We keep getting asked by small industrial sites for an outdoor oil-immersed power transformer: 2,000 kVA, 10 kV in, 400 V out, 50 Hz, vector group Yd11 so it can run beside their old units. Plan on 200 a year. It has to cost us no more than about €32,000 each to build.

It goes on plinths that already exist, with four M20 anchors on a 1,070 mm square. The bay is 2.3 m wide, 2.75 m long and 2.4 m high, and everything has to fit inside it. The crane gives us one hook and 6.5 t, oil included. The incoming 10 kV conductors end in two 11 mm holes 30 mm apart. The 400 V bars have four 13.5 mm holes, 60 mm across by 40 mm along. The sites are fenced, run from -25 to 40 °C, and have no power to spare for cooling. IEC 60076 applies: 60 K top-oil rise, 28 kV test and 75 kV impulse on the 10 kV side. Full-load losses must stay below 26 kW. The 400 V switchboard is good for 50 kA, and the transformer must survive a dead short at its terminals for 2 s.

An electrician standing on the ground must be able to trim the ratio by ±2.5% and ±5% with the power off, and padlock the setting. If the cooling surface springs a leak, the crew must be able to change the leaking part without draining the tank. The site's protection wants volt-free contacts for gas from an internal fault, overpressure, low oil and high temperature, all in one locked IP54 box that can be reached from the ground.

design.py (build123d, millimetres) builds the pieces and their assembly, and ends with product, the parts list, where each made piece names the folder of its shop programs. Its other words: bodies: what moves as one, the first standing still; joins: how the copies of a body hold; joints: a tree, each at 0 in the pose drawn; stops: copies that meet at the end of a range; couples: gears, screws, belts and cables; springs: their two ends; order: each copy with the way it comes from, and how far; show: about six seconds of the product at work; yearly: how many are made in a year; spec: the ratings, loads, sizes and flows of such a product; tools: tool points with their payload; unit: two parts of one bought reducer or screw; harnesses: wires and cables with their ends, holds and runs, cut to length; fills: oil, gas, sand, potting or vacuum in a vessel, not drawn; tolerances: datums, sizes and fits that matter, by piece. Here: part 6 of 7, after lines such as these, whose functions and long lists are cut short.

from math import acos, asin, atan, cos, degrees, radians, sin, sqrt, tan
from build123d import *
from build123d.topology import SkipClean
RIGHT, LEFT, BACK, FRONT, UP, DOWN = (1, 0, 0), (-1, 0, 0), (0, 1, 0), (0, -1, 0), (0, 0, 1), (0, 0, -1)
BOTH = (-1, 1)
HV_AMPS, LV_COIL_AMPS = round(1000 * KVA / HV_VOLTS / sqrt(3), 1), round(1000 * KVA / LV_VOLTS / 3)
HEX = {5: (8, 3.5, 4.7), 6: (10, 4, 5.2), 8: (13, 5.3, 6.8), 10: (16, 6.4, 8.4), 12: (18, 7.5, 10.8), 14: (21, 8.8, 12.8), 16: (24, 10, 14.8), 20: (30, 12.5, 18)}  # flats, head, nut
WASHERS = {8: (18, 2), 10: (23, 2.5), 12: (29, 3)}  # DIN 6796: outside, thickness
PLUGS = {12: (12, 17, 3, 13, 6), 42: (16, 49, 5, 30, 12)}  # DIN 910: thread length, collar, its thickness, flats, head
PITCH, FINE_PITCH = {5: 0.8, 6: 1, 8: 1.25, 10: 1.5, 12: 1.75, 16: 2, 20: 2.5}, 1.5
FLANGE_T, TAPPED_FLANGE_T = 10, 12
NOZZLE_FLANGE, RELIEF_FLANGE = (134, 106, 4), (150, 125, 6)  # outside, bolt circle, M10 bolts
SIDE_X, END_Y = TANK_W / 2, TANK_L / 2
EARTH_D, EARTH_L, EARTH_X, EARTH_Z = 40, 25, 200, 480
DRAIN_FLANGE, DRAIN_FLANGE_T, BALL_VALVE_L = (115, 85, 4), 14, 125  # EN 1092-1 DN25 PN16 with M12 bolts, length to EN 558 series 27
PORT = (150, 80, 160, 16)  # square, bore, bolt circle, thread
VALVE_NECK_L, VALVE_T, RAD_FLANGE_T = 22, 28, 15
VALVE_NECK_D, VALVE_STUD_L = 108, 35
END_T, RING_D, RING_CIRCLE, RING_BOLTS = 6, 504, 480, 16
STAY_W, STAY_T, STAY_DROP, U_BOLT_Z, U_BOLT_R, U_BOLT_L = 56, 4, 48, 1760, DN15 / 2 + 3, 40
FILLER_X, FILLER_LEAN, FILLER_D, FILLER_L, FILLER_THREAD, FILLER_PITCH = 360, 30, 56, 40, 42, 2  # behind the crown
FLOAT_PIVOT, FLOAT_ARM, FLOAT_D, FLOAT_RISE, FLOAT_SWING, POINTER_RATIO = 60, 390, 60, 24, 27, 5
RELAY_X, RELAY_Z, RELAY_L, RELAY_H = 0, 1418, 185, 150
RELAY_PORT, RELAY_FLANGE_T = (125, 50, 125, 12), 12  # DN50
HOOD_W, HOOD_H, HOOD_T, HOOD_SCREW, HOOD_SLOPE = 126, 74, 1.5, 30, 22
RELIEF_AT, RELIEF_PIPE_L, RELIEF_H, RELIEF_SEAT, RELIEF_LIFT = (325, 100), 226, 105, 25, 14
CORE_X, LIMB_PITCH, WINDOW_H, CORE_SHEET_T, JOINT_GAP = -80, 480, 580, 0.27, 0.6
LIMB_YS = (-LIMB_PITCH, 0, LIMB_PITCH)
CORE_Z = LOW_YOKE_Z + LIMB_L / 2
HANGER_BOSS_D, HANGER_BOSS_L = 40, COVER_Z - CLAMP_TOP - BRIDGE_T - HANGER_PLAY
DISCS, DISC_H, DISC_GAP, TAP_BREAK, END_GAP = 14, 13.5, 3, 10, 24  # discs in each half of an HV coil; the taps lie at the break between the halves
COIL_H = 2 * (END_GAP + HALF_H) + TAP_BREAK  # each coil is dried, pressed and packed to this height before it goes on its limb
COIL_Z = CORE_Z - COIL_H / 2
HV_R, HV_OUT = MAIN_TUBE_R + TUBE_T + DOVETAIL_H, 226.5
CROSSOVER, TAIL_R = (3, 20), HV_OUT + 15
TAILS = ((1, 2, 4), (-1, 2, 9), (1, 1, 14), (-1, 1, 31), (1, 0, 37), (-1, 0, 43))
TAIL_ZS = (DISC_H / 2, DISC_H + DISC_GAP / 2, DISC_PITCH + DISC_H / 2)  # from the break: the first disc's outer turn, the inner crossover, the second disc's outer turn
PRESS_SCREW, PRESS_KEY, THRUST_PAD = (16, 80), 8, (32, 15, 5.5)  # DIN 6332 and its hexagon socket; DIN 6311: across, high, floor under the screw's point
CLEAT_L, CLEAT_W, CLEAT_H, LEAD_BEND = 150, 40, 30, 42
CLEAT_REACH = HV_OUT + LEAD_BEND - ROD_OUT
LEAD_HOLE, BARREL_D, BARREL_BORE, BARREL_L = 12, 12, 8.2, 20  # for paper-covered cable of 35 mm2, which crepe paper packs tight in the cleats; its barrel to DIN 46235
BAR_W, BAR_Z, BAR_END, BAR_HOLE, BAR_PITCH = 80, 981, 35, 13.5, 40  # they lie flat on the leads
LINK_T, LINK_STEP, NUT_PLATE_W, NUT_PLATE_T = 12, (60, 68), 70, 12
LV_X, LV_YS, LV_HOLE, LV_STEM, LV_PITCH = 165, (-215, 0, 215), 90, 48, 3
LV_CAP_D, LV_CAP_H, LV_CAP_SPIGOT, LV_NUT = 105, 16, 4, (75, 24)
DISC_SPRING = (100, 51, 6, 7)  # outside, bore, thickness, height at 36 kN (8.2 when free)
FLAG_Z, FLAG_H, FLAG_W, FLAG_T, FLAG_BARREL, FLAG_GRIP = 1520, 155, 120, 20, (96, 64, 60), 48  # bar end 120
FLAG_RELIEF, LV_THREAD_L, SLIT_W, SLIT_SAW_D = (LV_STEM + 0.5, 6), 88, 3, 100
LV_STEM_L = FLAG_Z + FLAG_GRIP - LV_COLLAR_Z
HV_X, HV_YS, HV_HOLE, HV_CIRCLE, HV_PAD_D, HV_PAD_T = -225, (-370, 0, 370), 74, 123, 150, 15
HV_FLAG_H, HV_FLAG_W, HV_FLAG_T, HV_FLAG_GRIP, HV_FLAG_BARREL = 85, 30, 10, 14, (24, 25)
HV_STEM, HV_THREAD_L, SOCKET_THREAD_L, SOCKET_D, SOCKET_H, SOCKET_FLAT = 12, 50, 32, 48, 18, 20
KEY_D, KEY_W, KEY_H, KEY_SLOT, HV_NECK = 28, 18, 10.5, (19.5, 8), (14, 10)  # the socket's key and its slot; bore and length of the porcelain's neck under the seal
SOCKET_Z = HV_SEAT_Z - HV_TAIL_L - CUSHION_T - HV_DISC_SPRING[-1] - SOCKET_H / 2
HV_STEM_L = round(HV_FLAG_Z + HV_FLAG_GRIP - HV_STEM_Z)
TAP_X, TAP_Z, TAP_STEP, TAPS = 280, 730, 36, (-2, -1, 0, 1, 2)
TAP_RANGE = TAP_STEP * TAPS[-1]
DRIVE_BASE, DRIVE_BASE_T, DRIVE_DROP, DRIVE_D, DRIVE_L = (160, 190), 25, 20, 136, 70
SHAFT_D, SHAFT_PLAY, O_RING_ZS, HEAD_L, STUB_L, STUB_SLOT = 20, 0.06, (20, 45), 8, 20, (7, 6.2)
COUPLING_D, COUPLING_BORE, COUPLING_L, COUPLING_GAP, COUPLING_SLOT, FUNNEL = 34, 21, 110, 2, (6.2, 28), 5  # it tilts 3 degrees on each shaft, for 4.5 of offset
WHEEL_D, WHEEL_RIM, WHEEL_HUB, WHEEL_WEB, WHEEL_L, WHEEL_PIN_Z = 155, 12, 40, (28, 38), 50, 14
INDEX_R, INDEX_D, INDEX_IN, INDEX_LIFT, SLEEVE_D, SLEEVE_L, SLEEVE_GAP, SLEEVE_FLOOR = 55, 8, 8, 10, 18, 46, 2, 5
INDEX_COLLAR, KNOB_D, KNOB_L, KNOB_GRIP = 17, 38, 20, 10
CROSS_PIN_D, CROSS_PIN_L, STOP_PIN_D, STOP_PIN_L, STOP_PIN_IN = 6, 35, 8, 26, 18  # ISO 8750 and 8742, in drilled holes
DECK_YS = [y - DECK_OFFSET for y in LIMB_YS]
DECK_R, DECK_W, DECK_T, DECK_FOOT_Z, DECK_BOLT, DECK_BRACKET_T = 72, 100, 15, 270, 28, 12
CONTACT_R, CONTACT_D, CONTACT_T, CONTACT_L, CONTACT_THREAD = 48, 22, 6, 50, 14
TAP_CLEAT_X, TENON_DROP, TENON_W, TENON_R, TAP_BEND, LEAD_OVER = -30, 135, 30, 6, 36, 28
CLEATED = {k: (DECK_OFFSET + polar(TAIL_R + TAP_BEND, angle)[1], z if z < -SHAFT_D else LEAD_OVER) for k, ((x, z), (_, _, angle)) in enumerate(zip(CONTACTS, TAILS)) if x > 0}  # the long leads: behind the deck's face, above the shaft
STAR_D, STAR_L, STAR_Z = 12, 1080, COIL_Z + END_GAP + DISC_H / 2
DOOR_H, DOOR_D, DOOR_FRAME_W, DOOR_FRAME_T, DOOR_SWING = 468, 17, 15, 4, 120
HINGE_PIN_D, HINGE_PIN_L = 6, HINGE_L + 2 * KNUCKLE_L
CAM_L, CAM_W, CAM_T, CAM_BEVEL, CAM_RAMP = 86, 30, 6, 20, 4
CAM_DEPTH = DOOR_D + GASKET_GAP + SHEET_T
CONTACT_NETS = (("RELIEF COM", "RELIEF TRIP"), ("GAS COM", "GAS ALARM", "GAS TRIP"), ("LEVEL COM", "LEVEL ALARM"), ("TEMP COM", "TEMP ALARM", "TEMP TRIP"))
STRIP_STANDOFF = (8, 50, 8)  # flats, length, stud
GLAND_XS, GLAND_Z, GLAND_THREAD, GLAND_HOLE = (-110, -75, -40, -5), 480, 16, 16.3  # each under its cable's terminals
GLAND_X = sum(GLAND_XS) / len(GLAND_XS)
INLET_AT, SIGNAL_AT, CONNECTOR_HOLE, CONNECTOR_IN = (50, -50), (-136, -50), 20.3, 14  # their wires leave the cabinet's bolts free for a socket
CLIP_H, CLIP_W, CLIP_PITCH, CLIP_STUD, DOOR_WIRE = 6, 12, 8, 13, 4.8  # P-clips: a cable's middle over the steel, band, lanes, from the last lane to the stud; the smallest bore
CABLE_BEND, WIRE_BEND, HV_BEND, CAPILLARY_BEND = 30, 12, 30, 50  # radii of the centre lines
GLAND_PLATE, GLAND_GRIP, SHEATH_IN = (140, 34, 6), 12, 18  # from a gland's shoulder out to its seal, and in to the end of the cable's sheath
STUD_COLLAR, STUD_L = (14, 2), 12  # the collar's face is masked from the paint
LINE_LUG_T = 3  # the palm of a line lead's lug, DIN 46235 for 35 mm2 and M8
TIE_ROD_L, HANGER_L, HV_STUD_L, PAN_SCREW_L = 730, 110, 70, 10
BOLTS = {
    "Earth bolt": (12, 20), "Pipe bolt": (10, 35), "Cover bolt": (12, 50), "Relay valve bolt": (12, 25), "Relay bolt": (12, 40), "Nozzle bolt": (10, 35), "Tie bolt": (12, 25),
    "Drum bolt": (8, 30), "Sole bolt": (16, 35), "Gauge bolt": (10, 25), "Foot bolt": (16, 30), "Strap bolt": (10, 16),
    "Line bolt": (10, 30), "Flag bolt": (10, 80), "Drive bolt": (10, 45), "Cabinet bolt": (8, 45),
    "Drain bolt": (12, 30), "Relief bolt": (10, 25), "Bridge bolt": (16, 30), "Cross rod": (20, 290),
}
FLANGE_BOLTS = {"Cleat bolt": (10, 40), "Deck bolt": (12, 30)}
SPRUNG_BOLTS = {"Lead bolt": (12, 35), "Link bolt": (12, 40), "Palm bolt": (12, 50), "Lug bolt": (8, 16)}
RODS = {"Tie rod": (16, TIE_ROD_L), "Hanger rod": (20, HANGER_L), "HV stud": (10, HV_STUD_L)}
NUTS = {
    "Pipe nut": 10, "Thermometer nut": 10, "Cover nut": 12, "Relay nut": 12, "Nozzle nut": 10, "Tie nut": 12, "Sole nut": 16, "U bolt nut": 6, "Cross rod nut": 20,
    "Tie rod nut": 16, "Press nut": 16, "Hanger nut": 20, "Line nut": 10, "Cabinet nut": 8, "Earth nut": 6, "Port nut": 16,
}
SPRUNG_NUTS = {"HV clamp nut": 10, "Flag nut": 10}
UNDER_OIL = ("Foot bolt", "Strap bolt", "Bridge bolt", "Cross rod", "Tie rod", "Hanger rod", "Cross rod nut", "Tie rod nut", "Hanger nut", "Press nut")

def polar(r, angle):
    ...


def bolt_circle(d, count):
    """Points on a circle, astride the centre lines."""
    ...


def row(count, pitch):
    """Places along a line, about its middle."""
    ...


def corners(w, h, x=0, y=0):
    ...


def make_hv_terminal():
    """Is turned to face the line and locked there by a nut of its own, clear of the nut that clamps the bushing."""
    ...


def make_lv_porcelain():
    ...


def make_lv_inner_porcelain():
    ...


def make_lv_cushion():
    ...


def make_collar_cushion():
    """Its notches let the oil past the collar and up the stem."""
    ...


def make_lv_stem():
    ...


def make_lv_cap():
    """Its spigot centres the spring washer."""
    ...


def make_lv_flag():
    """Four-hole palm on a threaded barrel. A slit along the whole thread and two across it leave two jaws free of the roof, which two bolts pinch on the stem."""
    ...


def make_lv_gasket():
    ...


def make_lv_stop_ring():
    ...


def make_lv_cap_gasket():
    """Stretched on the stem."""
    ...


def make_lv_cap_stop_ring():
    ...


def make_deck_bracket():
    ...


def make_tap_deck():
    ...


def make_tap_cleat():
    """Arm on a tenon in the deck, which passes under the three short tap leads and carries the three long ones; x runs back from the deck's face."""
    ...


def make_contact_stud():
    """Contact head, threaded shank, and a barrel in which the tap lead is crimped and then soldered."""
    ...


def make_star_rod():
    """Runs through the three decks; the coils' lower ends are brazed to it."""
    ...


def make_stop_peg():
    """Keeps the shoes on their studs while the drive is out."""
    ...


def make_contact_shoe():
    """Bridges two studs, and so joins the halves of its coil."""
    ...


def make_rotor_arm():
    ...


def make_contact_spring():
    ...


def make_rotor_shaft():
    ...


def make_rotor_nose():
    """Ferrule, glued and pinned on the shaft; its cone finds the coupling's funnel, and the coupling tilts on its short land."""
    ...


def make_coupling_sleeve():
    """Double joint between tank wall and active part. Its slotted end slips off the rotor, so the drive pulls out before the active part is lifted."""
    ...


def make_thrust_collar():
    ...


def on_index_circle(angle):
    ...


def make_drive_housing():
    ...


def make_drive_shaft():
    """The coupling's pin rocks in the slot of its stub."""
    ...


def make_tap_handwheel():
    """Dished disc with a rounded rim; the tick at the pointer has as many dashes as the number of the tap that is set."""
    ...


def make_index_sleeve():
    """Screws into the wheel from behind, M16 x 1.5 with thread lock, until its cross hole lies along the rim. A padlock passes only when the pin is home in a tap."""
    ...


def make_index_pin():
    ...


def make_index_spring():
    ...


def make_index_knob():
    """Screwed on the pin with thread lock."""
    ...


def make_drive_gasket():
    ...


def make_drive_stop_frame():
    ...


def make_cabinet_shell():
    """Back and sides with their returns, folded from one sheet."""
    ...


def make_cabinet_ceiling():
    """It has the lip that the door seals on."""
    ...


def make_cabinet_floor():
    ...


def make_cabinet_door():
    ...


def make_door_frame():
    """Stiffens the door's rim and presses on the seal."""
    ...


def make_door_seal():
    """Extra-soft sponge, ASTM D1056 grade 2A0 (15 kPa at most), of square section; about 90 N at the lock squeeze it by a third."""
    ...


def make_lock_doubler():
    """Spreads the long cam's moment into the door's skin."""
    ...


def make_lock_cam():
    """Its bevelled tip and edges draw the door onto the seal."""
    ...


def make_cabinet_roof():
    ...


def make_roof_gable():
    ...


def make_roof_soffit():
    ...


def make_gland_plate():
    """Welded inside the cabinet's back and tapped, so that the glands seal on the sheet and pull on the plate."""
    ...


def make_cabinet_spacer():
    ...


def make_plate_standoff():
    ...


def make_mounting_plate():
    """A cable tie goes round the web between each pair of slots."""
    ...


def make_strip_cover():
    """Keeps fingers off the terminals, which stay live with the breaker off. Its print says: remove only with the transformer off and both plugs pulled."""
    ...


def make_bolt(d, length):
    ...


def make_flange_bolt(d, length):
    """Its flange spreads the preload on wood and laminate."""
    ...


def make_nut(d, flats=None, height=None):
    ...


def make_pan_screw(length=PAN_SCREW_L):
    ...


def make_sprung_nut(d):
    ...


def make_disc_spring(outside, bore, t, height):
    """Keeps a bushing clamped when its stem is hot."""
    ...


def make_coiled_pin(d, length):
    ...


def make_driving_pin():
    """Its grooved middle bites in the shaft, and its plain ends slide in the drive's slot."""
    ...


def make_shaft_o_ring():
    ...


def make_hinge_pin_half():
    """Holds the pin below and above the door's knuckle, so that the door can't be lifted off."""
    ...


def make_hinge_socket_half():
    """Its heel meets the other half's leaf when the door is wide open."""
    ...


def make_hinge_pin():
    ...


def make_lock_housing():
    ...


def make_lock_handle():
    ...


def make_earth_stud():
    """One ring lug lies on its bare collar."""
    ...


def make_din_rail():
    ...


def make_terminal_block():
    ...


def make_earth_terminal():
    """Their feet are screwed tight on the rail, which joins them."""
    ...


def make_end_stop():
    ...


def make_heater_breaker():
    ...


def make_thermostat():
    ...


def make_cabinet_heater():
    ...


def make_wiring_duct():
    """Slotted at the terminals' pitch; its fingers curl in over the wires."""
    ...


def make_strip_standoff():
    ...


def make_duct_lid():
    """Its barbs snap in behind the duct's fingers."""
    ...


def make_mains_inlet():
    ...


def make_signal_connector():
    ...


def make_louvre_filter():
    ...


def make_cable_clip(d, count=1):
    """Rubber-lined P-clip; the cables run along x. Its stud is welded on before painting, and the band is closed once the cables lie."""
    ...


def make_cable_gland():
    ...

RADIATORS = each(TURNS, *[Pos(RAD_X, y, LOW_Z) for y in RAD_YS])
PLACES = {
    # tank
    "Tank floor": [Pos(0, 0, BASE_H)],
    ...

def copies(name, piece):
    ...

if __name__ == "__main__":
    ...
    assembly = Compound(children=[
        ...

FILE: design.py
        *copies("HV terminal", make_hv_terminal()),  # HV terminal
        *copies("Line bolt", make_bolt(*BOLTS["Line bolt"])),  # Line bolt
        *copies("Line nut", make_nut(NUTS["Line nut"])),  # Line nut
        *copies("LV porcelain", make_lv_porcelain()),  # LV porcelain
        *copies("LV gasket", make_lv_gasket()),  # LV gasket
        *copies("LV stop ring", make_lv_stop_ring()),  # LV stop ring
        *copies("LV inner porcelain", make_lv_inner_porcelain()),  # LV inner porcelain
        *copies("LV cushion", make_lv_cushion()),  # LV cushion
        *copies("Collar cushion", make_collar_cushion()),  # Collar cushion
        *copies("LV stem", make_lv_stem()),  # LV stem
        *copies("LV cap gasket", make_lv_cap_gasket()),  # LV cap gasket
        *copies("LV cap stop ring", make_lv_cap_stop_ring()),  # LV cap stop ring
        *copies("LV cap", make_lv_cap()),  # LV cap
        *copies("LV spring washer", make_disc_spring(*DISC_SPRING)),  # LV spring washer
        *copies("LV stem nut", make_nut(LV_STEM, *LV_NUT)),  # LV stem nut
        *copies("LV flag", make_lv_flag()),  # LV flag
        *copies("Flag bolt", make_bolt(*BOLTS["Flag bolt"])),  # Flag bolt
        *copies("Flag nut", make_sprung_nut(SPRUNG_NUTS["Flag nut"])),  # Flag nut
        *copies("Deck bracket", make_deck_bracket()),  # Deck bracket
        *copies("Tap deck", make_tap_deck()),  # Tap deck
        *copies("Deck bolt", make_flange_bolt(*FLANGE_BOLTS["Deck bolt"])),  # Deck bolt
        *copies("Contact stud", make_contact_stud()),  # Contact stud
        *copies("Contact nut", make_nut(CONTACT_THREAD)),  # Contact nut
        *copies("Tap cleat", make_tap_cleat()),  # Tap cleat
        *copies("Stop peg", make_stop_peg()),  # Stop peg
        *copies("Star rod", make_star_rod()),  # Star rod
        *copies("Contact shoe", make_contact_shoe()),  # Contact shoe
        *copies("Contact spring", make_contact_spring()),  # Contact spring
        *copies("Rotor arm", make_rotor_arm()),  # Rotor arm
        *copies("Rotor shaft", make_rotor_shaft()),  # Rotor shaft
        *copies("Rotor nose", make_rotor_nose()),  # Rotor nose
        *copies("Thrust collar", make_thrust_collar()),  # Thrust collar
        *copies("Driving pin", make_driving_pin()),  # Driving pin
        *copies("Cross pin", make_coiled_pin(CROSS_PIN_D, CROSS_PIN_L)),  # Cross pin
        *copies("Drive housing", make_drive_housing()),  # Drive housing
        *copies("Drive gasket", make_drive_gasket()),  # Drive gasket
        *copies("Drive stop frame", make_drive_stop_frame()),  # Drive stop frame
        *copies("Drive bolt", make_bolt(*BOLTS["Drive bolt"])),  # Drive bolt
        *copies("Drive shaft", make_drive_shaft()),  # Drive shaft
        *copies("Coupling sleeve", make_coupling_sleeve()),  # Coupling sleeve
        *copies("Shaft O ring", make_shaft_o_ring()),  # Shaft O ring
        *copies("Stop pin", make_coiled_pin(STOP_PIN_D, STOP_PIN_L)),  # Stop pin
        *copies("Tap handwheel", make_tap_handwheel()),  # Tap handwheel
        *copies("Index sleeve", make_index_sleeve()),  # Index sleeve
        *copies("Index pin", make_index_pin()),  # Index pin
        *copies("Index spring", make_index_spring()),  # Index spring
        *copies("Index knob", make_index_knob()),  # Index knob
        *copies("Cabinet shell", make_cabinet_shell()),  # Cabinet shell
        *copies("Cabinet floor", make_cabinet_floor()),  # Cabinet floor
        *copies("Cabinet ceiling", make_cabinet_ceiling()),  # Cabinet ceiling
        *copies("Roof soffit", make_roof_soffit()),  # Roof soffit
        *copies("Cabinet roof", make_cabinet_roof()),  # Cabinet roof
        *copies("Roof gable", make_roof_gable()),  # Roof gable
        *copies("Cabinet spacer", make_cabinet_spacer()),  # Cabinet spacer
        *copies("Cabinet bolt", make_bolt(*BOLTS["Cabinet bolt"])),  # Cabinet bolt
        *copies("Cabinet nut", make_nut(NUTS["Cabinet nut"])),  # Cabinet nut
        *copies("Cabinet door", make_cabinet_door()),  # Cabinet door
        *copies("Door frame", make_door_frame()),  # Door frame
        *copies("Door seal", make_door_seal()),  # Door seal
        *copies("Hinge pin half", make_hinge_pin_half()),  # Hinge pin half
        *copies("Hinge socket half", make_hinge_socket_half()),  # Hinge socket half
        *copies("Hinge pin", make_hinge_pin()),  # Hinge pin
        *copies("Lock housing", make_lock_housing()),  # Lock housing
        *copies("Lock handle", make_lock_handle()),  # Lock handle
        *copies("Lock doubler", make_lock_doubler()),  # Lock doubler
        *copies("Lock nut", make_nut(16, height=8)),  # Lock nut
        *copies("Lock cam", make_lock_cam()),  # Lock cam
        *copies("Cam screw", make_pan_screw()),  # Cam screw
        *copies("Plate standoff", make_plate_standoff()),  # Plate standoff
        *copies("Mounting plate", make_mounting_plate()),  # Mounting plate
        *copies("Plate screw", make_pan_screw()),  # Plate screw
        *copies("DIN rail", make_din_rail()),  # DIN rail
        *copies("Rail screw", make_pan_screw()),  # Rail screw
        *copies("Wiring duct", make_wiring_duct()),  # Wiring duct
        *copies("Duct screw", make_pan_screw()),  # Duct screw
        *copies("Duct lid", make_duct_lid()),  # Duct lid
        *copies("Strip standoff", make_strip_standoff()),  # Strip standoff
        *copies("Strip cover", make_strip_cover()),  # Strip cover
        *copies("Strip screw", make_pan_screw()),  # Strip screw
        *copies("Terminal block", make_terminal_block()),  # Terminal block
        *copies("Earth terminal", make_earth_terminal()),  # Earth terminal
        *copies("End stop", make_end_stop()),  # End stop
        *copies("Cabinet heater", make_cabinet_heater()),  # Cabinet heater
        *copies("Heater breaker", make_heater_breaker()),  # Heater breaker
        *copies("Thermostat", make_thermostat()),  # Thermostat
        *copies("Cable gland", make_cable_gland()),  # Cable gland
        *copies("Gland plate", make_gland_plate()),  # Gland plate
        *copies("Mains inlet", make_mains_inlet()),  # Mains inlet
        *copies("Signal connector", make_signal_connector()),  # Signal connector
        *copies("Connector nut", make_nut(20, height=10)),  # Connector nut
        *copies("Louvre filter", make_louvre_filter()),  # Louvre filter
        *copies("Cable clip", make_cable_clip(DOOR_WIRE)),  # Cable clip
        *copies("Earth stud", make_earth_stud()),  # Earth stud
        *copies("Earth nut", make_nut(NUTS["Earth nut"])),  # Earth nut
    ])


# ================================================================ The product

AT = {f"{name}-{k + 1}": place for name, places in PLACES.items() for k, place in enumerate(places)}


def every(*names):
    return [f"{name}-{k + 1}" for name in names for k in range(len(PLACES[name]))]


def share(name, k, count):
    """The copies that belong to the k-th of count like units."""
    size = len(PLACES[name]) // count
    return every(name)[k * size : (k + 1) * size]


def listed(what):
    return what if isinstance(what, list) else every(what) if what in PLACES else [what]


def spot(copy, x=0, y=0, z=0):
    """A point of a copy, in the product's frame."""
    return [round(v, 3) for v in (AT[copy] * Pos(x, y, z)).position]


def heading(copy, way=UP):
    """A direction of a copy, in the product's frame."""
    return tuple(round(v, 4) + 0.0 for v in (AT[copy] * Pos(*way)).position - AT[copy].position)


# ---- Pieces

STEEL, PAINT, STAINLESS, LOCKED = "mild steel S235", "#c4c4c0 paint", "stainless steel 304", " with thread lock"


def made(material, finish, *names, **more):
    return {name: {"folder": name.lower().replace(" ", "_"), "material": material, "finish": finish, **more} for name in names}


def bought(label, material, finish, grams, **more):
    return {"bought": label, "material": material, "finish": finish, "grams": grams, **more}


def fastener(name, size):
    """Those under oil hum with the core and can't be reached again, so their threads are locked."""
    return {"bought": size + LOCKED, "finish": "steel"} if name in UNDER_OIL else {"bought": size, "finish": "zinc flake steel"}


def thread(male, d, pitch, start, end, x=0, y=0):
    return {"male": male, "d": d, "pitch": pitch, "from": [x, y, start], "to": [x, y, end]}


def cross_threads(d, start, end, points, male=False):
    """Threads along y, at the (x, z) points."""
    return [{"male": male, "d": d, "pitch": PITCH[d], "from": [x, start, z], "to": [x, end, z]} for x, z in points]


def sprung_nut(name, d):
    washer = WASHERS[d][1]
    return bought(f"hexagon nut M{d} with captive conical spring washer DIN 6796", "steel", "zinc flake steel", round(d**3 / 60), threads=[thread(False, d, PITCH[d], washer, washer + HEX[d][2])])


PORT_VALVE, RELAY_COCK = "weld-neck butterfly valve DN80 with four studs M16, EN 50216-8", "lug butterfly valve DN50, tapped M12, EN 50216-8"
DRAIN_COCK = "ball valve DN25 PN16 with tapped flanges and sampling nipple"
RELIEF_VALVE, LEVEL_GAUGE = "pressure relief valve DN50, 55 kPa, with trip switch, gland and cable", "magnetic oil level gauge 140 with float, bevel gearbox, low-level switch, gland and cable"
HINGE, DOOR_LOCK, DIAL_THERMOMETER = "weld-on three-knuckle hinge 14 x 60 with stop", "quarter-turn handle lock with key", "dial thermometer 0 to 120 C with alarm and trip switches, gland and cable"
DRAIN_THREADS = [hole for s in BOTH for hole in cross_threads(12, s * BALL_VALVE_L / 2, s * (BALL_VALVE_L / 2 - DRAIN_FLANGE_T), bolt_circle(*DRAIN_FLANGE[1:]))]

PIECES = {
    **made(STEEL, PAINT, "Tank floor", "Base channel", "Side wall", "Front wall", "Rear wall", "Side rim", "End rim", "End gasket stop", "Side gasket stop", "Oil duct", "Duct cap", "Duct gusset", "Rim gusset"),
    **made(STEEL, PAINT, "Wall stiffener", "Stiffener cap", "Lifting lug", "Locating pin", "Tap pad", "Cabinet bracket", "Front stiffener", "Front stiffener cap", "Rating bracket", "Thermometer bracket"),
    **made(STEEL, PAINT, "Drain pipe", "Drain flange", "Drain blank", "Pipe flange", "Blank flange", "Door frame", "Lock doubler", "Tap pointer"),
    **made(STEEL, PAINT, "Tank cover", "Cover lug", "Thermometer pocket", "Right arm", "Left arm", "Gas pipe", "Relay flange", "Relief pipe", "Cable conduit"),
    **made(STEEL, PAINT, "Relief flange", threads=[thread(False, 10, 1.5, 0, TAPPED_FLANGE_T, *point) for point in bolt_circle(*RELIEF_FLANGE[1:])]),
    **made(STEEL, PAINT, "HV pad", threads=[thread(False, 10, 1.5, 0, HV_PAD_T, *point) for point in bolt_circle(HV_CIRCLE, 4)]),
    **made(STEEL, PAINT, "Hanger boss", threads=[thread(False, 20, 2.5, 0, HANGER_BOSS_L)]),
    **made(STEEL, PAINT, "Lower header", "Neck header", "Top header", "Header riser", "Header cap", "Radiator flange", "Long brace", "Short brace", "Plug boss", "Radiator eye", "Tie lug", "Tie bar"),
    **made(STEEL, PAINT, "Drum shell", "Drum end", "Drum cover", "Drum stop ring", "Drum saddle", "Drum leg", "Mirrored drum leg", "Leg sole", "Drum eye", "Drum nozzle", "Nozzle flange", "Nozzle lid"),
    **made(STEEL, PAINT, "Vent pipe", "Vent flange", "Pipe stay", "Drop pipe", "Sludge boss", "Breather pipe", "Gauge seat", "Cabinet spacer", "Plate standoff"),
    **made(STEEL, PAINT, "Filler neck", threads=[thread(False, FILLER_THREAD, FILLER_PITCH, 0, FILLER_L)]),
    **made(STEEL, PAINT, "Drum ring", threads=[thread(False, 8, PITCH[8], 0, FLANGE_T, *point) for point in bolt_circle(RING_CIRCLE, RING_BOLTS)]),
    **made(STEEL, PAINT, "Gland plate", threads=[thread(False, GLAND_THREAD, FINE_PITCH, 0, GLAND_PLATE[2], x - GLAND_X) for x in GLAND_XS]),
    **made("steel DC01", PAINT, "Long panel half", "Short panel half", "Relief hood", "Cabinet shell", "Cabinet floor", "Cabinet ceiling", "Roof soffit", "Cabinet roof", "Roof gable", "Cabinet door"),
    **made(STEEL, "white paint", "Lower clamp", "HV side clamp", "LV side clamp", "Core foot", "Lifting plate"),
    **made(STEEL, "white paint", "Deck bracket", threads=[thread(False, 12, PITCH[12], 0, DECK_BRACKET_T, s * DECK_BOLT) for s in BOTH]),
    **made(STEEL, "zinc steel", "Mounting plate"),
    **made(STAINLESS, PAINT, "LV plate"),
    **made(STAINLESS, "stainless steel", "Rating plate", "Rain hood", "HV clamp half", "Drive shaft", "Coupling sleeve", "Rotor nose", "Lock cam"),
    **made(STAINLESS, "stainless steel", "Nut plate", threads=[thread(False, 12, PITCH[12], 0, NUT_PLATE_T, *point) for point in corners(BAR_PITCH, BAR_PITCH)]),
    **made(STAINLESS, "stainless steel", "Lead nut plate", threads=[thread(False, 12, PITCH[12], 0, NUT_PLATE_T, x) for x in row(2, BAR_PITCH)]),
    **made(STAINLESS, "stainless steel", "Pipe stop ring", "Relay stop ring", "Nozzle stop ring", "Relief stop ring", "Drive stop frame"),
    **made(STAINLESS, "stainless steel", "Earth pad", threads=[thread(False, 12, 1.75, 0, EARTH_L)]),
    **made("rubber NBR", "black rubber", "Cover gasket", "Drain gasket", "Pipe gasket", "Relay gasket", "Gas pipe gasket", "Relief gasket", "Nozzle gasket", "Port gasket", "Drum gasket", "Gauge gasket"),
    **made("rubber NBR", "black rubber", "HV gasket", "HV cap gasket", "LV gasket", "LV cap gasket", "Drive gasket"),
    **made("rubber CR", "black rubber", "HV cushion"),
    **made("foam", "black rubber", "Door seal"),  # closed-cell EPDM
    **made("grain-oriented electrical steel", "dark grey steel", "Core yoke", "Outer limb", "Centre limb"),
    **made("copper winding", "copper", "LV winding", "HV winding", "Lower HV winding"),
    **made("insulation winding", "pressboard", "Core cylinder", "Main cylinder", "Edge strip", "Stem tube"),
    **made("insulation winding", "#e6e0c4 glass tape", "Limb band", "Yoke band"),
    **made("pressboard", "pressboard", "Clamp liner", "Notched liner", "Strap packer", "Foot liner", "Yoke liner", "Phase barrier", "Lead cover", "Socket cushion", "LV cushion", "Collar cushion"),
    **made("aramid paper", "#7d8a7a fibre", "HV stop ring", "HV cap stop ring", "LV stop ring", "LV cap stop ring"),
    **made("laminated pressboard", "laminated pressboard", "Lower end ring", "Upper end ring", "Notched end ring", "Dovetail strip", "Bar cleat"),
    **made("densified wood", "beech", "Press bar", "Upper press bar", "Press block", "Lead cleat", "Core wedge", "Support rod", "Edge rod"),
    **made("copper ETP", "copper", "Short LV lead", "Long LV lead", "Short finish lead", "Long finish lead", "Short delta bar", "Long delta bar", "Star rod", "Core earth strap"),
    **made("copper ETP", "silver", "Contact shoe"),
    **made("copper ETP", "silver", "Contact stud", threads=[thread(True, CONTACT_THREAD, FINE_PITCH, BARREL_L - CONTACT_L, 4 - DECK_T)]),
    **made("porcelain", "#2e1a14 glaze", "HV porcelain", "LV porcelain", "LV inner porcelain"),
    **made("brass C360", "tin", "HV cap", "LV cap"),
    **made("brass C360", "brass", "HV stem", threads=[thread(True, HV_STEM, PITCH[HV_STEM], *span) for span in ((0, SOCKET_THREAD_L), (HV_STEM_L - HV_THREAD_L, HV_STEM_L))]),
    **made("brass C360", "brass", "HV socket", threads=[thread(False, HV_STEM, PITCH[HV_STEM], -SOCKET_H / 2, SOCKET_H / 2 + KEY_H), *cross_threads(8, -SOCKET_FLAT, -HV_STEM / 2, [(0, 0)])]),
    **made("brass C360", "tin", "HV terminal", threads=[thread(False, HV_STEM, PITCH[HV_STEM], 0, HV_FLAG_GRIP + 3)]),
    **made("copper ETP", "tin", "LV stem", threads=[thread(True, LV_STEM, LV_PITCH, LV_STEM_L - LV_THREAD_L, LV_STEM_L)]),
    **made("copper ETP", "tin", "LV flag", threads=[thread(False, LV_STEM, LV_PITCH, 0, FLAG_GRIP)]),
    **made("G10 laminate", "G10 laminate", "Tap deck", "Tap cleat", "Stop peg", "Rotor arm", "Rotor shaft", "Thrust collar", "Strip cover"),
    **made("spring steel", "steel", "Contact spring"),
    **made("stainless spring steel 301", "stainless steel", "Index spring"),
    **made("aluminium 6061-T6", "#4a4a48 paint", "Drive housing"),
    **made("aluminium 6061-T6", "black paint", "Tap handwheel", threads=[thread(False, 16, 1.5, *WHEEL_WEB, INDEX_R)]),
    **made(STAINLESS, "stainless steel", "Index sleeve", threads=[thread(True, 16, 1.5, WHEEL_WEB[0] - SLEEVE_GAP + 2.5, SLEEVE_L)]),
    **made(STAINLESS, "stainless steel", "Index pin", threads=[thread(True, 6, 1, SLEEVE_L - 2, SLEEVE_L + KNOB_GRIP)]),
    **made("aluminium 6061-T6", "white paint", "Index knob", threads=[thread(False, 6, 1, 0, KNOB_GRIP + 2)]),
    **{name: fastener(name, f"ISO4017 M{d}x{length}") for name, (d, length) in BOLTS.items()},
    **{name: fastener(name, f"ROD M{d}x{length}") for name, (d, length) in RODS.items()},
    **{name: fastener(name, f"ISO4032 M{d}") for name, d in NUTS.items()},
    **{name: fastener(name, f"ISO7045 M5x{PAN_SCREW_L}") for name in ("Rating screw", "Hood screw", "Plate screw", "Rail screw", "Duct screw", "Strip screw")},
    "Cam screw": fastener("Cam screw", f"ISO7045 M5x{PAN_SCREW_L}{LOCKED}"),
    "Lock nut": {"bought": "ISO4035 M16x1.5"},
    "Driving pin": bought(f"centre-grooved pin ISO 8742 {CROSS_PIN_D} x {CROSS_PIN_L}", "stainless steel 303", "stainless steel", 8),
    "Cross pin": bought(f"coiled spring pin ISO 8750 {CROSS_PIN_D} x {CROSS_PIN_L}", "stainless spring steel 301", "stainless steel", 5),
    "Stop pin": bought(f"coiled spring pin ISO 8750 {STOP_PIN_D} x {STOP_PIN_L}", "stainless spring steel 301", "stainless steel", 7),
    "LV stem nut": {"bought": "ISO4035 M48x3", "material": "brass", "finish": "brass"},
    "HV stem nut": {"bought": f"ISO4032 M{HV_STEM}", "material": "brass", "finish": "brass"},
    "HV lock nut": {"bought": f"ISO4035 M{HV_STEM}", "material": "brass", "finish": "brass"},
    "HV spring washer": bought("disc spring 56 x 28.5 x 2, EN 16983", "stainless spring steel 301", "stainless steel", 29),
    "Pressing screw": bought("grub screw DIN 6332 M16 x 80 with thrust pad DIN 6311", "steel", "blackened steel", 165, threads=[thread(True, 16, PITCH[16], THRUST_PAD[1], THRUST_PAD[2] + PRESS_SCREW[1])]),
    "LV spring washer": bought("disc spring 100 x 51 x 6, EN 16983, non-magnetic", "stainless spring steel 301", "stainless steel", 270),
    "Flexible link": bought("laminated copper flexible 80 x 12 with press-welded, tinned ends", "copper ETP", "copper", 2800),
    **{
        name: bought(f"hexagon bolt M{d} x {length} with captive conical spring washer DIN 6796", "steel", "steel", round(d**2 * (length + 2.5 * d) / 160), threads=[thread(True, d, PITCH[d], 0, WASHERS[d][1] - length)])
        for name, (d, length) in SPRUNG_BOLTS.items()
    },
    "Contact nut": {"bought": f"ISO4032 M{CONTACT_THREAD}x{FINE_PITCH}{LOCKED}", "material": "brass", "finish": "brass"},
    "Shaft O ring": {"bought": "ORING 15.5x2.5", "material": "rubber NBR"},
    "Cable gland": {"bought": "GLAND M16"},
    "Connector nut": {"bought": "ISO4035 M20x1.5"},
    **{name: bought(f"hexagon flange bolt EN 1665 M{d} x {length}, with thread lock", "steel", "steel", 4 * d, threads=[thread(True, d, PITCH[d], 0, -length)]) for name, (d, length) in FLANGE_BOLTS.items()},
    "Inner duct mat": bought("ladder duct mat, pressboard strips 10 x 4 on paper, cut to 740", "laminated pressboard", "pressboard", 600),
    "Cooling duct mat": bought("ladder duct mat, pressboard strips 10 x 4 on paper, cut to 840", "laminated pressboard", "pressboard", 620),
    "Outer duct mat": bought("ladder duct mat, pressboard strips 10 x 4 on paper, cut to 1100", "laminated pressboard", "pressboard", 700),
    "Key spacers": bought("punched pressboard key spacers 30 x 49 for dovetail strip 18 x 5, IEC 60641, 232 packs", "laminated pressboard", "pressboard", 1850),
    **{name: sprung_nut(name, d) for name, d in SPRUNG_NUTS.items()},
    "Screw plug": bought("sealing plug DIN 910 M12 x 1.5", "steel", "zinc steel", 22, threads=[thread(True, 12, 1.5, 0, -12)]),
    "Filler plug": bought("sealing plug DIN 910 M42 x 2", "steel", "zinc steel", 300, threads=[thread(True, FILLER_THREAD, FILLER_PITCH, 0, -PLUGS[FILLER_THREAD][0])]),
    "U bolt": bought("U-bolt M6 for DN15 pipe", "steel", "zinc steel", 27, threads=[thread(True, 6, 1, 0, 30, s * U_BOLT_R) for s in BOTH]),
    "Earth stud": bought("earthing weld stud M6 x 12 with contact collar, tinned", "steel", "tin", 5, threads=[thread(True, 6, 1, STUD_COLLAR[1], STUD_COLLAR[1] + STUD_L)]),
    "Pipe elbow": bought("butt-weld elbow 90 degrees DN50, EN 10253", STEEL, PAINT, 540),
    "Radiator valve body": bought(PORT_VALVE, "steel", PAINT, 4600, threads=cross_threads(PORT[3], -VALVE_T / 2, -VALVE_T / 2 - VALVE_STUD_L, bolt_circle(PORT[2], 4), male=True)),
    "Radiator valve disc": bought(PORT_VALVE, "steel", "zinc steel", 320),
    "Relay valve body": bought(RELAY_COCK, "steel", "#6c6e6c paint", 2800, threads=cross_threads(RELAY_PORT[3], -VALVE_T / 2, VALVE_T / 2, bolt_circle(RELAY_PORT[2], 4))),
    "Relay valve disc": bought(RELAY_COCK, "steel", "zinc steel", 210),
    "Drain valve body": bought(DRAIN_COCK, "steel", PAINT, 2800, threads=DRAIN_THREADS),
    "Drain valve ball": bought(DRAIN_COCK, STAINLESS, "stainless steel", 300),
    "Gas relay": bought("gas relay DN50, two floats, alarm and trip switches, gland and cable", "aluminium", "#55595c paint", 3500, threads=[thread(False, 5, 0.8, RELAY_H, RELAY_H - 12, s * HOOD_SCREW) for s in BOTH]),
    "Relief valve body": bought(RELIEF_VALVE, "aluminium", PAINT, 2000, threads=[thread(False, 5, 0.8, RELIEF_H, RELIEF_H - 12, s * HOOD_SCREW) for s in BOTH]),
    "Relief valve disc": bought(RELIEF_VALVE, STAINLESS, "stainless steel", 190),
    "Breather": bought("silica gel breather 0.2 kg with oil cup, flange DN25", "aluminium", "#8a8a88 paint", 1100),
    "Gauge case": bought(LEVEL_GAUGE, "aluminium", "#d4d4d2 paint", 2400),
    "Gauge pointer": bought(LEVEL_GAUGE, "aluminium", "black paint", 12),
    "Gauge float": bought(LEVEL_GAUGE, "aluminium", "aluminium", 90),
    "Gauge glass": bought(LEVEL_GAUGE, "glass", "clear", 85),
    "Thermometer": bought(DIAL_THERMOMETER, "aluminium", "#2a2a2a paint", 900, threads=[thread(True, 10, 1.5, 0, -16)]),
    "Thermometer glass": bought(DIAL_THERMOMETER, "glass", "clear", 60),
    "Thermometer probe": bought("capillary probe 14 x 140 of the dial thermometer", "brass", "brass", 220, threads=[thread(True, 20, 1.5, 0, -14)]),
    "Hinge pin half": bought(HINGE, STEEL, PAINT, 55),
    "Hinge socket half": bought(HINGE, STEEL, PAINT, 45),
    "Hinge pin": bought(f"drive-in hinge pin {HINGE_PIN_D} x {HINGE_PIN_L}", "stainless steel 303", "stainless steel", 13),
    "Lock housing": bought(DOOR_LOCK, "zinc", "chrome", 60, threads=[thread(True, 16, 1.5, 0, -20)]),
    "Lock handle": bought(DOOR_LOCK, "zinc", "chrome", 70, threads=[thread(False, 5, 0.8, -CAM_DEPTH - CAM_T, 14 - CAM_DEPTH - CAM_T)]),
    "DIN rail": bought("DIN rail 35 x 7.5, 280 long", "steel", "zinc steel", 95),
    "Terminal block": bought("rail terminal block 6 mm2, set of twelve poles", "PA6", "grey plastic", 168),
    "Earth terminal": bought("rail earth terminal 6 mm2 with screw foot, PE, set of six", "PA6", "#7fb52a plastic", 132),
    "End stop": bought("end stop for DIN rail", "PA6", "dark grey plastic", 8),

    "Wiring duct": bought("slotted wiring duct 25 x 40", "PVC", "grey plastic", 26),
    "Duct lid": bought("lid for wiring duct 25", "PVC", "grey plastic", 11),
    "Strip standoff": bought(
        "hexagon standoff M5 x 50 with stud M5 x 8", "steel", "zinc steel", 21,
        threads=[thread(True, 5, PITCH[5], 0, -STRIP_STANDOFF[2]), thread(False, 5, PITCH[5], STRIP_STANDOFF[1], STRIP_STANDOFF[1] - PAN_SCREW_L)],
    ),
    "Mains inlet": bought("mains inlet connector 230 V 16 A, 2 poles and earth, M20, IP67", "PA6", "black plastic", 25, threads=[thread(True, 20, FINE_PITCH, 0, CONNECTOR_IN)]),
    "Signal connector": bought("panel connector, 12 poles, 250 V 5 A, M20, IP67", "PA6", "black plastic", 25, threads=[thread(True, 20, FINE_PITCH, 0, CONNECTOR_IN)]),
    "Louvre filter": bought("air filter mat G3, 90 x 130, with adhesive rim", "foam", "white felt", 3),
    "Cable clip": bought("stainless P-clip DIN 3016 for 5 mm, silicone-lined, with weld stud M5 and nut", STAINLESS, "stainless steel", 8),
    "Conduit grommet": bought("plug-in cable grommet for square tube 20 x 2, cable 7 mm", "EPDM rubber", "black rubber", 4),
    "Wall clip": bought("stainless P-clip for four cables of 7 mm, silicone-lined, with weld stud M5 and nut", STAINLESS, "stainless steel", 16),
    "Edge clip": bought("stainless P-clip for three cables of 7 mm, silicone-lined, with weld stud M5 and nut", STAINLESS, "stainless steel", 14),
    "Single clip": bought("stainless P-clip DIN 3016 for 7 mm, silicone-lined, with weld stud M5 and nut", STAINLESS, "stainless steel", 9),
    "Heater breaker": bought("miniature circuit breaker, 2 poles, 230 V 6 A", "PA6", "white plastic", 220),
    "Thermostat": bought("cabinet thermostat 230 V, 0 to 60 C", "PA6", "light grey plastic", 45),
    "Cabinet heater": bought("PTC cabinet heater 230 V 50 W with thermal cut-out", "aluminium", "aluminium", 300),
}


# ---- Fits and sealing faces of the tap drive


def drawing(seat, register, size, *features):
    """The piece lies on its seat and is centred by its register, which holds the size."""
    return {"general": "ISO 2768-mK", "datums": [seat, register], "features": [{"at": register, "size": size, "ra": 0.8}, *features]}


TOLERANCES = {
    "Drive housing": drawing([DRIVE_D / 2, 0, 0], [SHAFT_D / 2, 0, DRIVE_L / 2], "H8", *[{"at": [*on_index_circle(k * TAP_STEP), DRIVE_L - INDEX_IN], "position": 0.1} for k in TAPS]),
    "Drive shaft": drawing([(SHAFT_D + COUPLING_D) / 4, 0, 0], [(SHAFT_D - SHAFT_PLAY) / 2, 0, DRIVE_L / 2], "h8"),
    "Tap handwheel": drawing([(SHAFT_D + WHEEL_HUB) / 4, 0, 0], [0, SHAFT_D / 2, WHEEL_WEB[0]], "H7"),
}


# ---- Joins


def join(kind, what, *to):
    """Each copy of what, with the nearest copy out of each of to."""
    return [[a, min(listed(others), key=lambda b: (AT[a].position - AT[b].position).length), kind] for a in listed(what) for others in to]


def join_all(kind, what, to):
    return [[a, b, kind] for a in listed(what) for b in listed(to)]


# A radiator's rods are welded to each panel's seam, and so to both its halves; for each rod one half is listed (0 inner, 1 outer)
BRACED_HALF = {
    ("Long brace", "Short panel half"): (0, 1, 0, 1, 0, 1),
    ("Long brace", "Long panel half"): (1, 1, 0, 0, 0, 1),
    ("Short brace", "Long panel half"): (0, 1),
}


def radiator_joins(k):
    long, short, lower, neck, top, riser, caps, flanges, lugs = (
        share(name, k, len(RADIATORS)) for name in ("Long panel half", "Short panel half", "Lower header", "Neck header", "Top header", "Header riser", "Header cap", "Radiator flange", "Tie lug")
    )
    halves, bosses = short + long, every("Plug boss")[2 * k : 2 * k + 2]
    pairs = [*zip(halves[::2], halves[1::2]), *zip(caps, lower + neck + top), *zip(flanges, lower + neck), *zip(lugs, lower + top), *zip(bosses, lower + top)]
    return [
        *[[a, b, "weld"] for a, b in pairs],
        *join_all("weld", long, lower + top),
        *join_all("weld", short, lower + neck),
        *join_all("weld", riser, neck + top),
        *join_all("weld", share("Radiator eye", k, len(RADIATORS)), top),
        *[[rod, half, "weld"] for (rods, panels), faces in BRACED_HALF.items() for rod, face in zip(share(rods, k, len(RADIATORS)), faces) for half in share(panels, k, len(RADIATORS))[face::2]],
    ]


END_WALLS = every("Front wall", "Rear wall")
THERMO_CLIP, GAUGE_CLIP, CAPILLARY_CLIP, DRUM_CLIP, RIM_CLIP = every("Single clip")
COVER_CLIPS = ["Edge clip-1", GAUGE_CLIP, CAPILLARY_CLIP]
LV_LEADS = every("Short LV lead", "Long LV lead", "Long finish lead", "Short finish lead")
CORNER_VALVES = [valve for valve in every("Radiator valve body") if abs(spot(valve)[1]) > END_Y]
JOINS = [
    # tank
    *join("weld", every("Base channel", "Side wall", "Locating pin") + END_WALLS, "Tank floor"),
    *join_all("weld", END_WALLS, "Side wall"),
    *join("weld", "Side rim", "Side wall"),
    *join("weld", every("End rim", "Oil duct", "Duct gusset", "Rim gusset", "Drain pipe") + every("Earth pad")[:3], END_WALLS),
    *join_all("weld", "End rim", "Side rim"),
    *join("weld", "End gasket stop", "End rim"),
    *join("weld", "Side gasket stop", "Side rim"),
    *join("weld", every("Duct cap", "Duct gusset") + CORNER_VALVES, "Oil duct"),
    *join("weld", [valve for valve in every("Radiator valve body") if valve not in CORNER_VALVES] + every("Wall stiffener")[:-1], "Side wall"),
    *join("weld", every("Wall stiffener")[:-1], "Tank floor", "Side rim"),
    *join("weld", every("Wall stiffener")[-1:], "Rear wall", "Tank floor", "End rim"),
    *join("weld", "Rim gusset", "End rim"),
    *[[cap, stiffener, "weld"] for cap, stiffener in zip(every("Stiffener cap"), every("Wall stiffener"))],
    *join("weld", every("Stiffener cap")[:-1], "Side wall"),
    *join("weld", every("Stiffener cap")[-1:], "Rear wall"),
    *join("weld", "Lifting lug", "Wall stiffener", "Side wall", "Side rim"),
    *join("weld", "Drain flange", "Drain pipe"),
    *join("weld", every("Tap pad", "Cabinet bracket", "Front stiffener", "Rating bracket", "Thermometer bracket"), "Front wall"),
    *join("weld", "Tap pointer", "Tap pad"),
    *join("weld", "Front stiffener cap", "Front stiffener", "Front wall"),
    *join("weld", every("Wall clip") + [THERMO_CLIP], "Front wall"),
    *join("weld", RIM_CLIP, "End rim"),
    *join("weld", "Earth stud-4", "Cabinet bracket-1"),
    # cover
    *join("weld", every("LV plate", "HV pad", "Hanger boss", "Thermometer pocket", "Right arm", "Left arm", "Gas pipe", "Relief pipe", "Cable conduit", "Cover lug"), "Tank cover"),
    *join("weld", ["Earth pad-4", "Earth stud-5", *COVER_CLIPS], "Tank cover"),
    *join_all("glue", "Cover gasket", every("Side rim", "End rim")),
    *join("weld", "Pipe elbow", "Relay flange-2", "Gas pipe"),
    *join("weld", every("Relief flange") + every("Plug boss")[-1:], "Relief pipe"),
    *[pair for k in range(len(RADIATORS)) for pair in radiator_joins(k)],
    # conservator
    *join("weld", every("Drum end", "Drum ring", "Drum saddle", "Drum eye", "Drum nozzle", "Pipe stay", "Drop pipe", "Breather pipe", "Sludge boss", "Filler neck"), "Drum shell"),
    *join("weld", every("Drum leg", "Mirrored drum leg"), "Drum saddle", "Leg sole"),
    *join("weld", "Nozzle flange", "Drum nozzle"),
    *join("weld", "Pipe flange", "Breather pipe"),
    *join("weld", "Relay flange-1", "Drop pipe"),
    *join("weld", "Vent pipe", "Nozzle lid", "Vent flange"),
    *join("weld", every("Gauge seat", "Drum stop ring"), "Drum cover"),
    *join("weld", DRUM_CLIP, "Drum cover"),
    # core and coils
    *join_all("glue", "Outer limb", "Core yoke"),  # the sheets are interleaved and held by the clamps' friction, with resin only on their edges
    *join("glue", "Limb band", every("Outer limb", "Centre limb")),
    *join("glue", "Yoke band", "Core yoke"),
    *join("glue", "Clamp liner", every("Lower clamp", "LV side clamp")),
    *join("glue", every("Notched liner", "Strap packer"), "HV side clamp"),
    *join("glue", "Foot liner", "Core foot"),
    *join("glue", "Yoke liner", "Lifting plate"),
    # a dab of glue places the coils' insulation; what holds it is the grip of the turns and the force of the pressing screws
    *join("glue", "Lower end ring", "Main cylinder"),
    *join("glue", every("Upper end ring", "Notched end ring"), "Edge strip"),
    *join("glue", every("Inner duct mat", "Core wedge", "Support rod", "Edge rod"), "Core cylinder"),
    *join("glue", every("Inner duct mat", "Cooling duct mat", "Outer duct mat", "Edge strip"), "LV winding"),
    *join("glue", "Lead cover", every("Short finish lead", "Long finish lead")),
    *join("glue", "Outer duct mat", "Main cylinder"),
    *join("glue", "Dovetail strip", "Main cylinder", "HV winding", "Lower HV winding"),
    *join("glue", "Key spacers", "HV winding", "Lower HV winding"),
    *join("glue", "Phase barrier", "Lower end ring-2", "Upper end ring-2"),
    *join("glue", "Press bar", "Lower end ring"),
    *join("glue", "Upper press bar", "Upper end ring"),
    *join("glue", "Press block", "Notched end ring"),
    *join("weld", LV_LEADS, "LV winding"),
    # bushings and tap changer
    *join("glue", "Stem tube", "HV stem"),
    *join("weld", "Deck bracket", "Lower clamp-2"),
    *join("glue", every("Tap cleat", "Stop peg"), "Tap deck"),
    *join_all("glue", "Star rod", "Tap deck"),
    *join("glue", "Rotor nose", "Rotor shaft"),
    *join("press", "Driving pin", "Rotor nose"),
    *join("press", every("Cross pin")[:-2], "Rotor shaft", every("Rotor nose", "Rotor arm", "Thrust collar")),
    *join("press", every("Cross pin")[-2:-1], "Coupling sleeve"),
    *join("press", every("Cross pin")[-1:], "Drive shaft", "Tap handwheel"),
    *join("press", "Stop pin", "Drive housing"),
    *join("press", "Conduit grommet", "Cable conduit"),
    # cabinet
    *join("weld", every("Cabinet floor", "Cabinet ceiling", "Cabinet spacer", "Plate standoff", "Gland plate", "Hinge pin half") + ["Earth stud-1", "Earth stud-3"], "Cabinet shell"),
    *join("weld", every("Cabinet roof", "Roof gable", "Cabinet ceiling"), "Roof soffit"),
    *join("weld", "Roof gable", "Cabinet roof"),
    *join("weld", every("Door frame", "Lock doubler", "Hinge socket half") + ["Earth stud-2", "Cable clip-2"], "Cabinet door"),
    *join("glue", every("Door seal", "Louvre filter"), "Cabinet shell"),
    *join("weld", ["Earth stud-6", "Cable clip-1"], "Cabinet ceiling"),
    *join("press", "Hinge pin", "Hinge pin half"),
    *join("snap", every("Terminal block", "Earth terminal", "End stop", "Cabinet heater", "Heater breaker", "Thermostat"), "DIN rail"),
    *join("snap", "Duct lid", "Wiring duct"),
]


# ---- What moves

VALVES = [(f"radiator valve {k + 1}", disc, body) for k, (disc, body) in enumerate(zip(every("Radiator valve disc"), every("Radiator valve body")))]
VALVES += [("relay valve", "Relay valve disc-1", "Relay valve body-1"), ("drain valve", "Drain valve ball-1", "Drain valve body-1")]

BODIES = {
    "frame": ["Tank floor-1"],
    "door": every("Cabinet door", "Door frame", "Lock doubler", "Hinge socket half", "Lock housing", "Lock nut") + ["Earth stud-2", "Earth nut-2", "Cable clip-2"],
    "handle": every("Lock handle", "Lock cam", "Cam screw"),
    "tap rotor": every(
        "Tap handwheel", "Drive shaft", "Shaft O ring", "Coupling sleeve", "Rotor nose", "Rotor shaft", "Rotor arm", "Contact shoe", "Contact spring", "Thrust collar", "Driving pin", "Cross pin",
        "Index sleeve", "Index spring",
    ),
    "index": every("Index pin", "Index knob"),
    "float": every("Gauge float"),
    "pointer": every("Gauge pointer"),
    "relief disc": every("Relief valve disc"),
    **{name: [disc] for name, disc, _ in VALVES},
}


def joint(name, kind, base, moves, copy, way, travel, **more):
    return {"name": name, "type": kind, "on": base, "moves": moves, "at": spot(copy), "axis": heading(copy, way), **({"range": travel} if travel else {}), **more}


JOINTS = [
    joint("door", "hinge", "frame", "door", "Hinge pin half-1", DOWN, [0, DOOR_SWING], after={"door handle": 90}, holds_by="hand"),
    joint("door handle", "hinge", "door", "handle", "Lock handle-1", DOWN, [0, 90], holds_by=["Lock handle-1", "Lock housing-1"]),
    joint("tap changer", "hinge", "frame", "tap rotor", "Drive shaft-1", UP, [-TAP_RANGE, TAP_RANGE], after={"index pin": INDEX_LIFT}, holds_by=["Index pin-1", "Drive housing-1"]),
    joint("index pin", "slide", "tap rotor", "index", "Index pin-1", UP, [0, INDEX_LIFT]),
    joint("oil level", "hinge", "frame", "float", "Gauge float-1", RIGHT, [-FLOAT_SWING, FLOAT_SWING], holds_by="load"),
    joint("gauge pointer", "hinge", "frame", "pointer", "Gauge pointer-1", DOWN, None),
    joint("relief valve", "slide", "frame", "relief disc", "Relief valve disc-1", UP, [0, RELIEF_LIFT], holds_by="load"),  # the oil lifts it against the unit's own spring
    *[joint(name, "hinge", "frame", name, disc, UP, [0, 90], holds_by=[disc, body]) for name, disc, body in VALVES],
]

STOPS = [
    {"joint": name, "at": at, "between": [a, b]}
    for name, ends, a, b in [
        ("door", [DOOR_SWING], "Hinge socket half-1", "Hinge pin half-1"),
        ("door handle", [0, 90], "Lock handle-1", "Lock housing-1"),
        ("tap changer", [-TAP_RANGE], "Index sleeve-1", "Stop pin-1"),
        ("tap changer", [TAP_RANGE], "Index sleeve-1", "Stop pin-2"),
        ("index pin", [0], "Index knob-1", "Index sleeve-1"),
        ("index pin", [INDEX_LIFT], "Index pin-1", "Index sleeve-1"),
        ("oil level", [-FLOAT_SWING, FLOAT_SWING], "Gauge float-1", "Gauge case-1"),
        ("relief valve", [0, RELIEF_LIFT], "Relief valve disc-1", "Relief valve body-1"),
        *[(name, [0, 90], disc, body) for name, disc, body in VALVES],
    ]
    for at in ends
]


# ---- Wiring

# Supplies and loads
#   10 kV, 115.5 A, from the site's breaker: HV terminals, stems, sockets, three line leads, upper HV windings, eighteen tap leads, studs and shoes, lower HV windings, three star leads, star rod.
#   400 V, 2887 A, to the site's bars: LV windings, leads, delta bars, flexible links, stems, flags; all are pieces.
#   230 V, from a 6 A way of the site's auxiliary board, through the mains inlet to terminals L, N and PE: two-pole breaker, thermostat, heater 50 W; 1.5 mm2.
#   Volt-free alarm and trip contacts, 230 V 1 A, fed and fused at 4 A by the site's protection; pins 1 to 10 of the signal connector go to the terminals of the same numbers in 1 mm2:
#     relief valve (gland 1, terminals 1 and 2), gas relay (2; 3 to 5), level gauge (3; 6 and 7), thermometer (4; 8 to 10); cables 3G1.5 and 4G1, each with an earth core for its case.
#   Earth: core, strap, clamp, 16 mm2, cover, 50 mm2, tank, two pads; conservator, relay valve and gas relay by 16 mm2 across their gaskets; terminal rail, door and tank by 6 mm2 to the cabinet.

LEAD_WIRE, SIGNAL_WIRE, CONTACT_AMPS, HEATER_AMPS = "35 mm2 paper brown", "1 mm2 orange", 1, round(50 / 230, 2)
MAINS_COLOURS, CORE_COLOURS = {"L": "brown", "N": "blue", "PE": "green-yellow"}, ("brown", "black", "grey")
SIGNAL_NETS = sum(CONTACT_NETS, ())
CORE_MM2 = {3: 1.5, 4: 1}  # by the number of cores: both cables are 7 across, for one size of clip, grommet and gland
END_L = {"ferrule": 5, "ring": 11, "weld": 1, "solder": 1}  # from an end's place to where its wire is free


def end(copy, by, at, out, **more):
    return {"on": copy, "by": by, "at": list(at), "out": list(out), **more}


def ahead(place, distance):
    """A point on the line of an end or a hold."""
    return tuple(Vector(place["at"]) + Vector(place.get("out") or place["along"]) * distance)


def bent(r, *corner_points):
    """Free length and guide points of a wire that is led round the corners on the radius r."""
    line = [Vector(p) for p in corner_points]
    length, points = sum((b - a).length for a, b in zip(line, line[1:])), []
    for before, corner, after in zip(line, line[1:], line[2:]):
        a, b = (corner - before).normalized(), (after - corner).normalized()
        half = radians(a.get_angle(b)) / 2
        if half > 0.01:
            length -= 2 * r * (tan(half) - half)
            middle = corner + (b - a).normalized() * r * (1 / cos(half) - 1)
            points += [corner - a * r * tan(half), middle, corner + b * r * tan(half)] if half > 0.35 else [middle]
    return [round(length, 1), *[[round(v, 1) for v in p] for p in points]]


def run(r, *via, **more):
    """Ends, holds and corner points in turn."""
    return r, via, more


def harness(name, after, ends, holds, runs, **conductors):
    """Each stretch between two ends or holds is cut to the length of its way."""
    places = ends | holds
    free = {key: ahead(place, END_L.get(place.get("by", "").split(" ")[0], 0)) for key, place in places.items()}
    laid = []
    for r, via, more in runs:
        stops, way = [k for k, step in enumerate(via) if isinstance(step, str)], [via[0]]
        for a, b in zip(stops, stops[1:]):
            way += [*bent(r, free[via[a]], *via[a + 1 : b], free[via[b]]), via[b]]
        laid.append({"via": way, **more})
    return {"name": name, "after": after, "ends": ends, "holds": holds, "runs": laid, **conductors}


def single(name, after, net, wire, r, start, finish, *via, holds=None, **more):
    """One wire between two ends, which are named after what they sit on."""
    a, b = start["on"], finish["on"]
    return harness(name, after, {a: start, b: finish}, holds or {}, [run(r, a, *via, b, **more)], wires=[[net, f"{a}.1", f"{b}.1", *wire]])


# ---- Wiring under the oil: paper-covered cable, bent by hand; every joint is taped with crepe paper
# The oil cools it: it carries 3.3 A/mm2, a little less than the winding's own strip


def on_coil(phase, half, r, angle, z):
    """The brazed joint to a winding, at r from its limb and the height z above the floor."""
    x, y = polar(r, angle)
    return end(f"{'HV winding' if half > 0 else 'Lower HV winding'}-{phase + 1}", "weld", (CORE_X + x, LIMB_YS[phase] + y, z), (*polar(1, angle), 0))


def hv_lead(net, after, coil, far, cleats, *via):
    return single(f"HV lead {net}", after, net, (LEAD_WIRE, HV_AMPS), HV_BEND, coil, far, *via, holds=cleats, dressed=True)


def line_lead(phase):
    """From its lug under the bushing, bare end first down through its cleat, and in to the top disc."""
    y, bolt, cleat = HV_YS[phase], f"Lug bolt-{phase + 1}", f"Lead cleat-{phase + 1}"
    coil = on_coil(phase, 1, HV_OUT, 180 - degrees(asin((y - LIMB_YS[phase]) / HV_OUT)), COIL_Z + COIL_H - END_GAP - DISC_H / 2) | {"out": LEFT}
    lug, hold = end(bolt, "ring M8", spot(bolt, z=-LINE_LUG_T), LEFT, row=FRONT), grip(cleat, spot(cleat, -CLEAT_REACH, 0, CLEAT_H / 2), UP)
    x = hold["at"][0]
    return hv_lead(f"{'UVW'[phase]} line", bolt, coil, lug, {"cleat": hold}, (x, y, coil["at"][2]), "cleat", (x, y, SOCKET_Z), ahead(lug, 50))


def tap_lead(phase, k):
    """From tail k across, through the cleat if it is a long one, and forward to the floor of its stud's barrel."""
    (half, discs, angle), stud = TAILS[k], f"Contact stud-{phase * len(TAILS) + k + 1}"
    coil, barrel = on_coil(phase, half, TAIL_R, angle, CORE_Z + half * (TAP_BREAK / 2 + TAIL_ZS[discs])), end(stud, "solder", spot(stud, z=BARREL_L - 2 - CONTACT_L), BACK)
    cleats, via = {}, [ahead(coil, BARREL_L + 4), ahead(barrel, BARREL_L + TAP_BEND)]
    if k in CLEATED:
        (x, _, z), lane, level = barrel["at"], DECK_YS[phase] + CLEATED[k][0], TAP_Z + CLEATED[k][1]
        cleats = {"cleat": grip(f"Tap cleat-{phase + 1}", (TAP_X + TAP_CLEAT_X, lane, level), RIGHT)}
        via = [via[0], ahead(cleats["cleat"], -TAP_BEND), "cleat", (x, lane, level), via[1]]
    return hv_lead(f"{'UVW'[phase]} tap {k + 1}", "Deck bolt-1", coil, barrel, cleats, *via)


def star_lead(phase):
    """From the outer turn of the lowest disc straight to the star rod."""
    rod = end("Star rod-1", "weld", (TAP_X - STAR_D / 2, LIMB_YS[phase], STAR_Z), LEFT)
    return hv_lead(f"{'UVW'[phase]} star", "Deck bolt-1", on_coil(phase, -1, HV_OUT, 0, STAR_Z), rod, {})
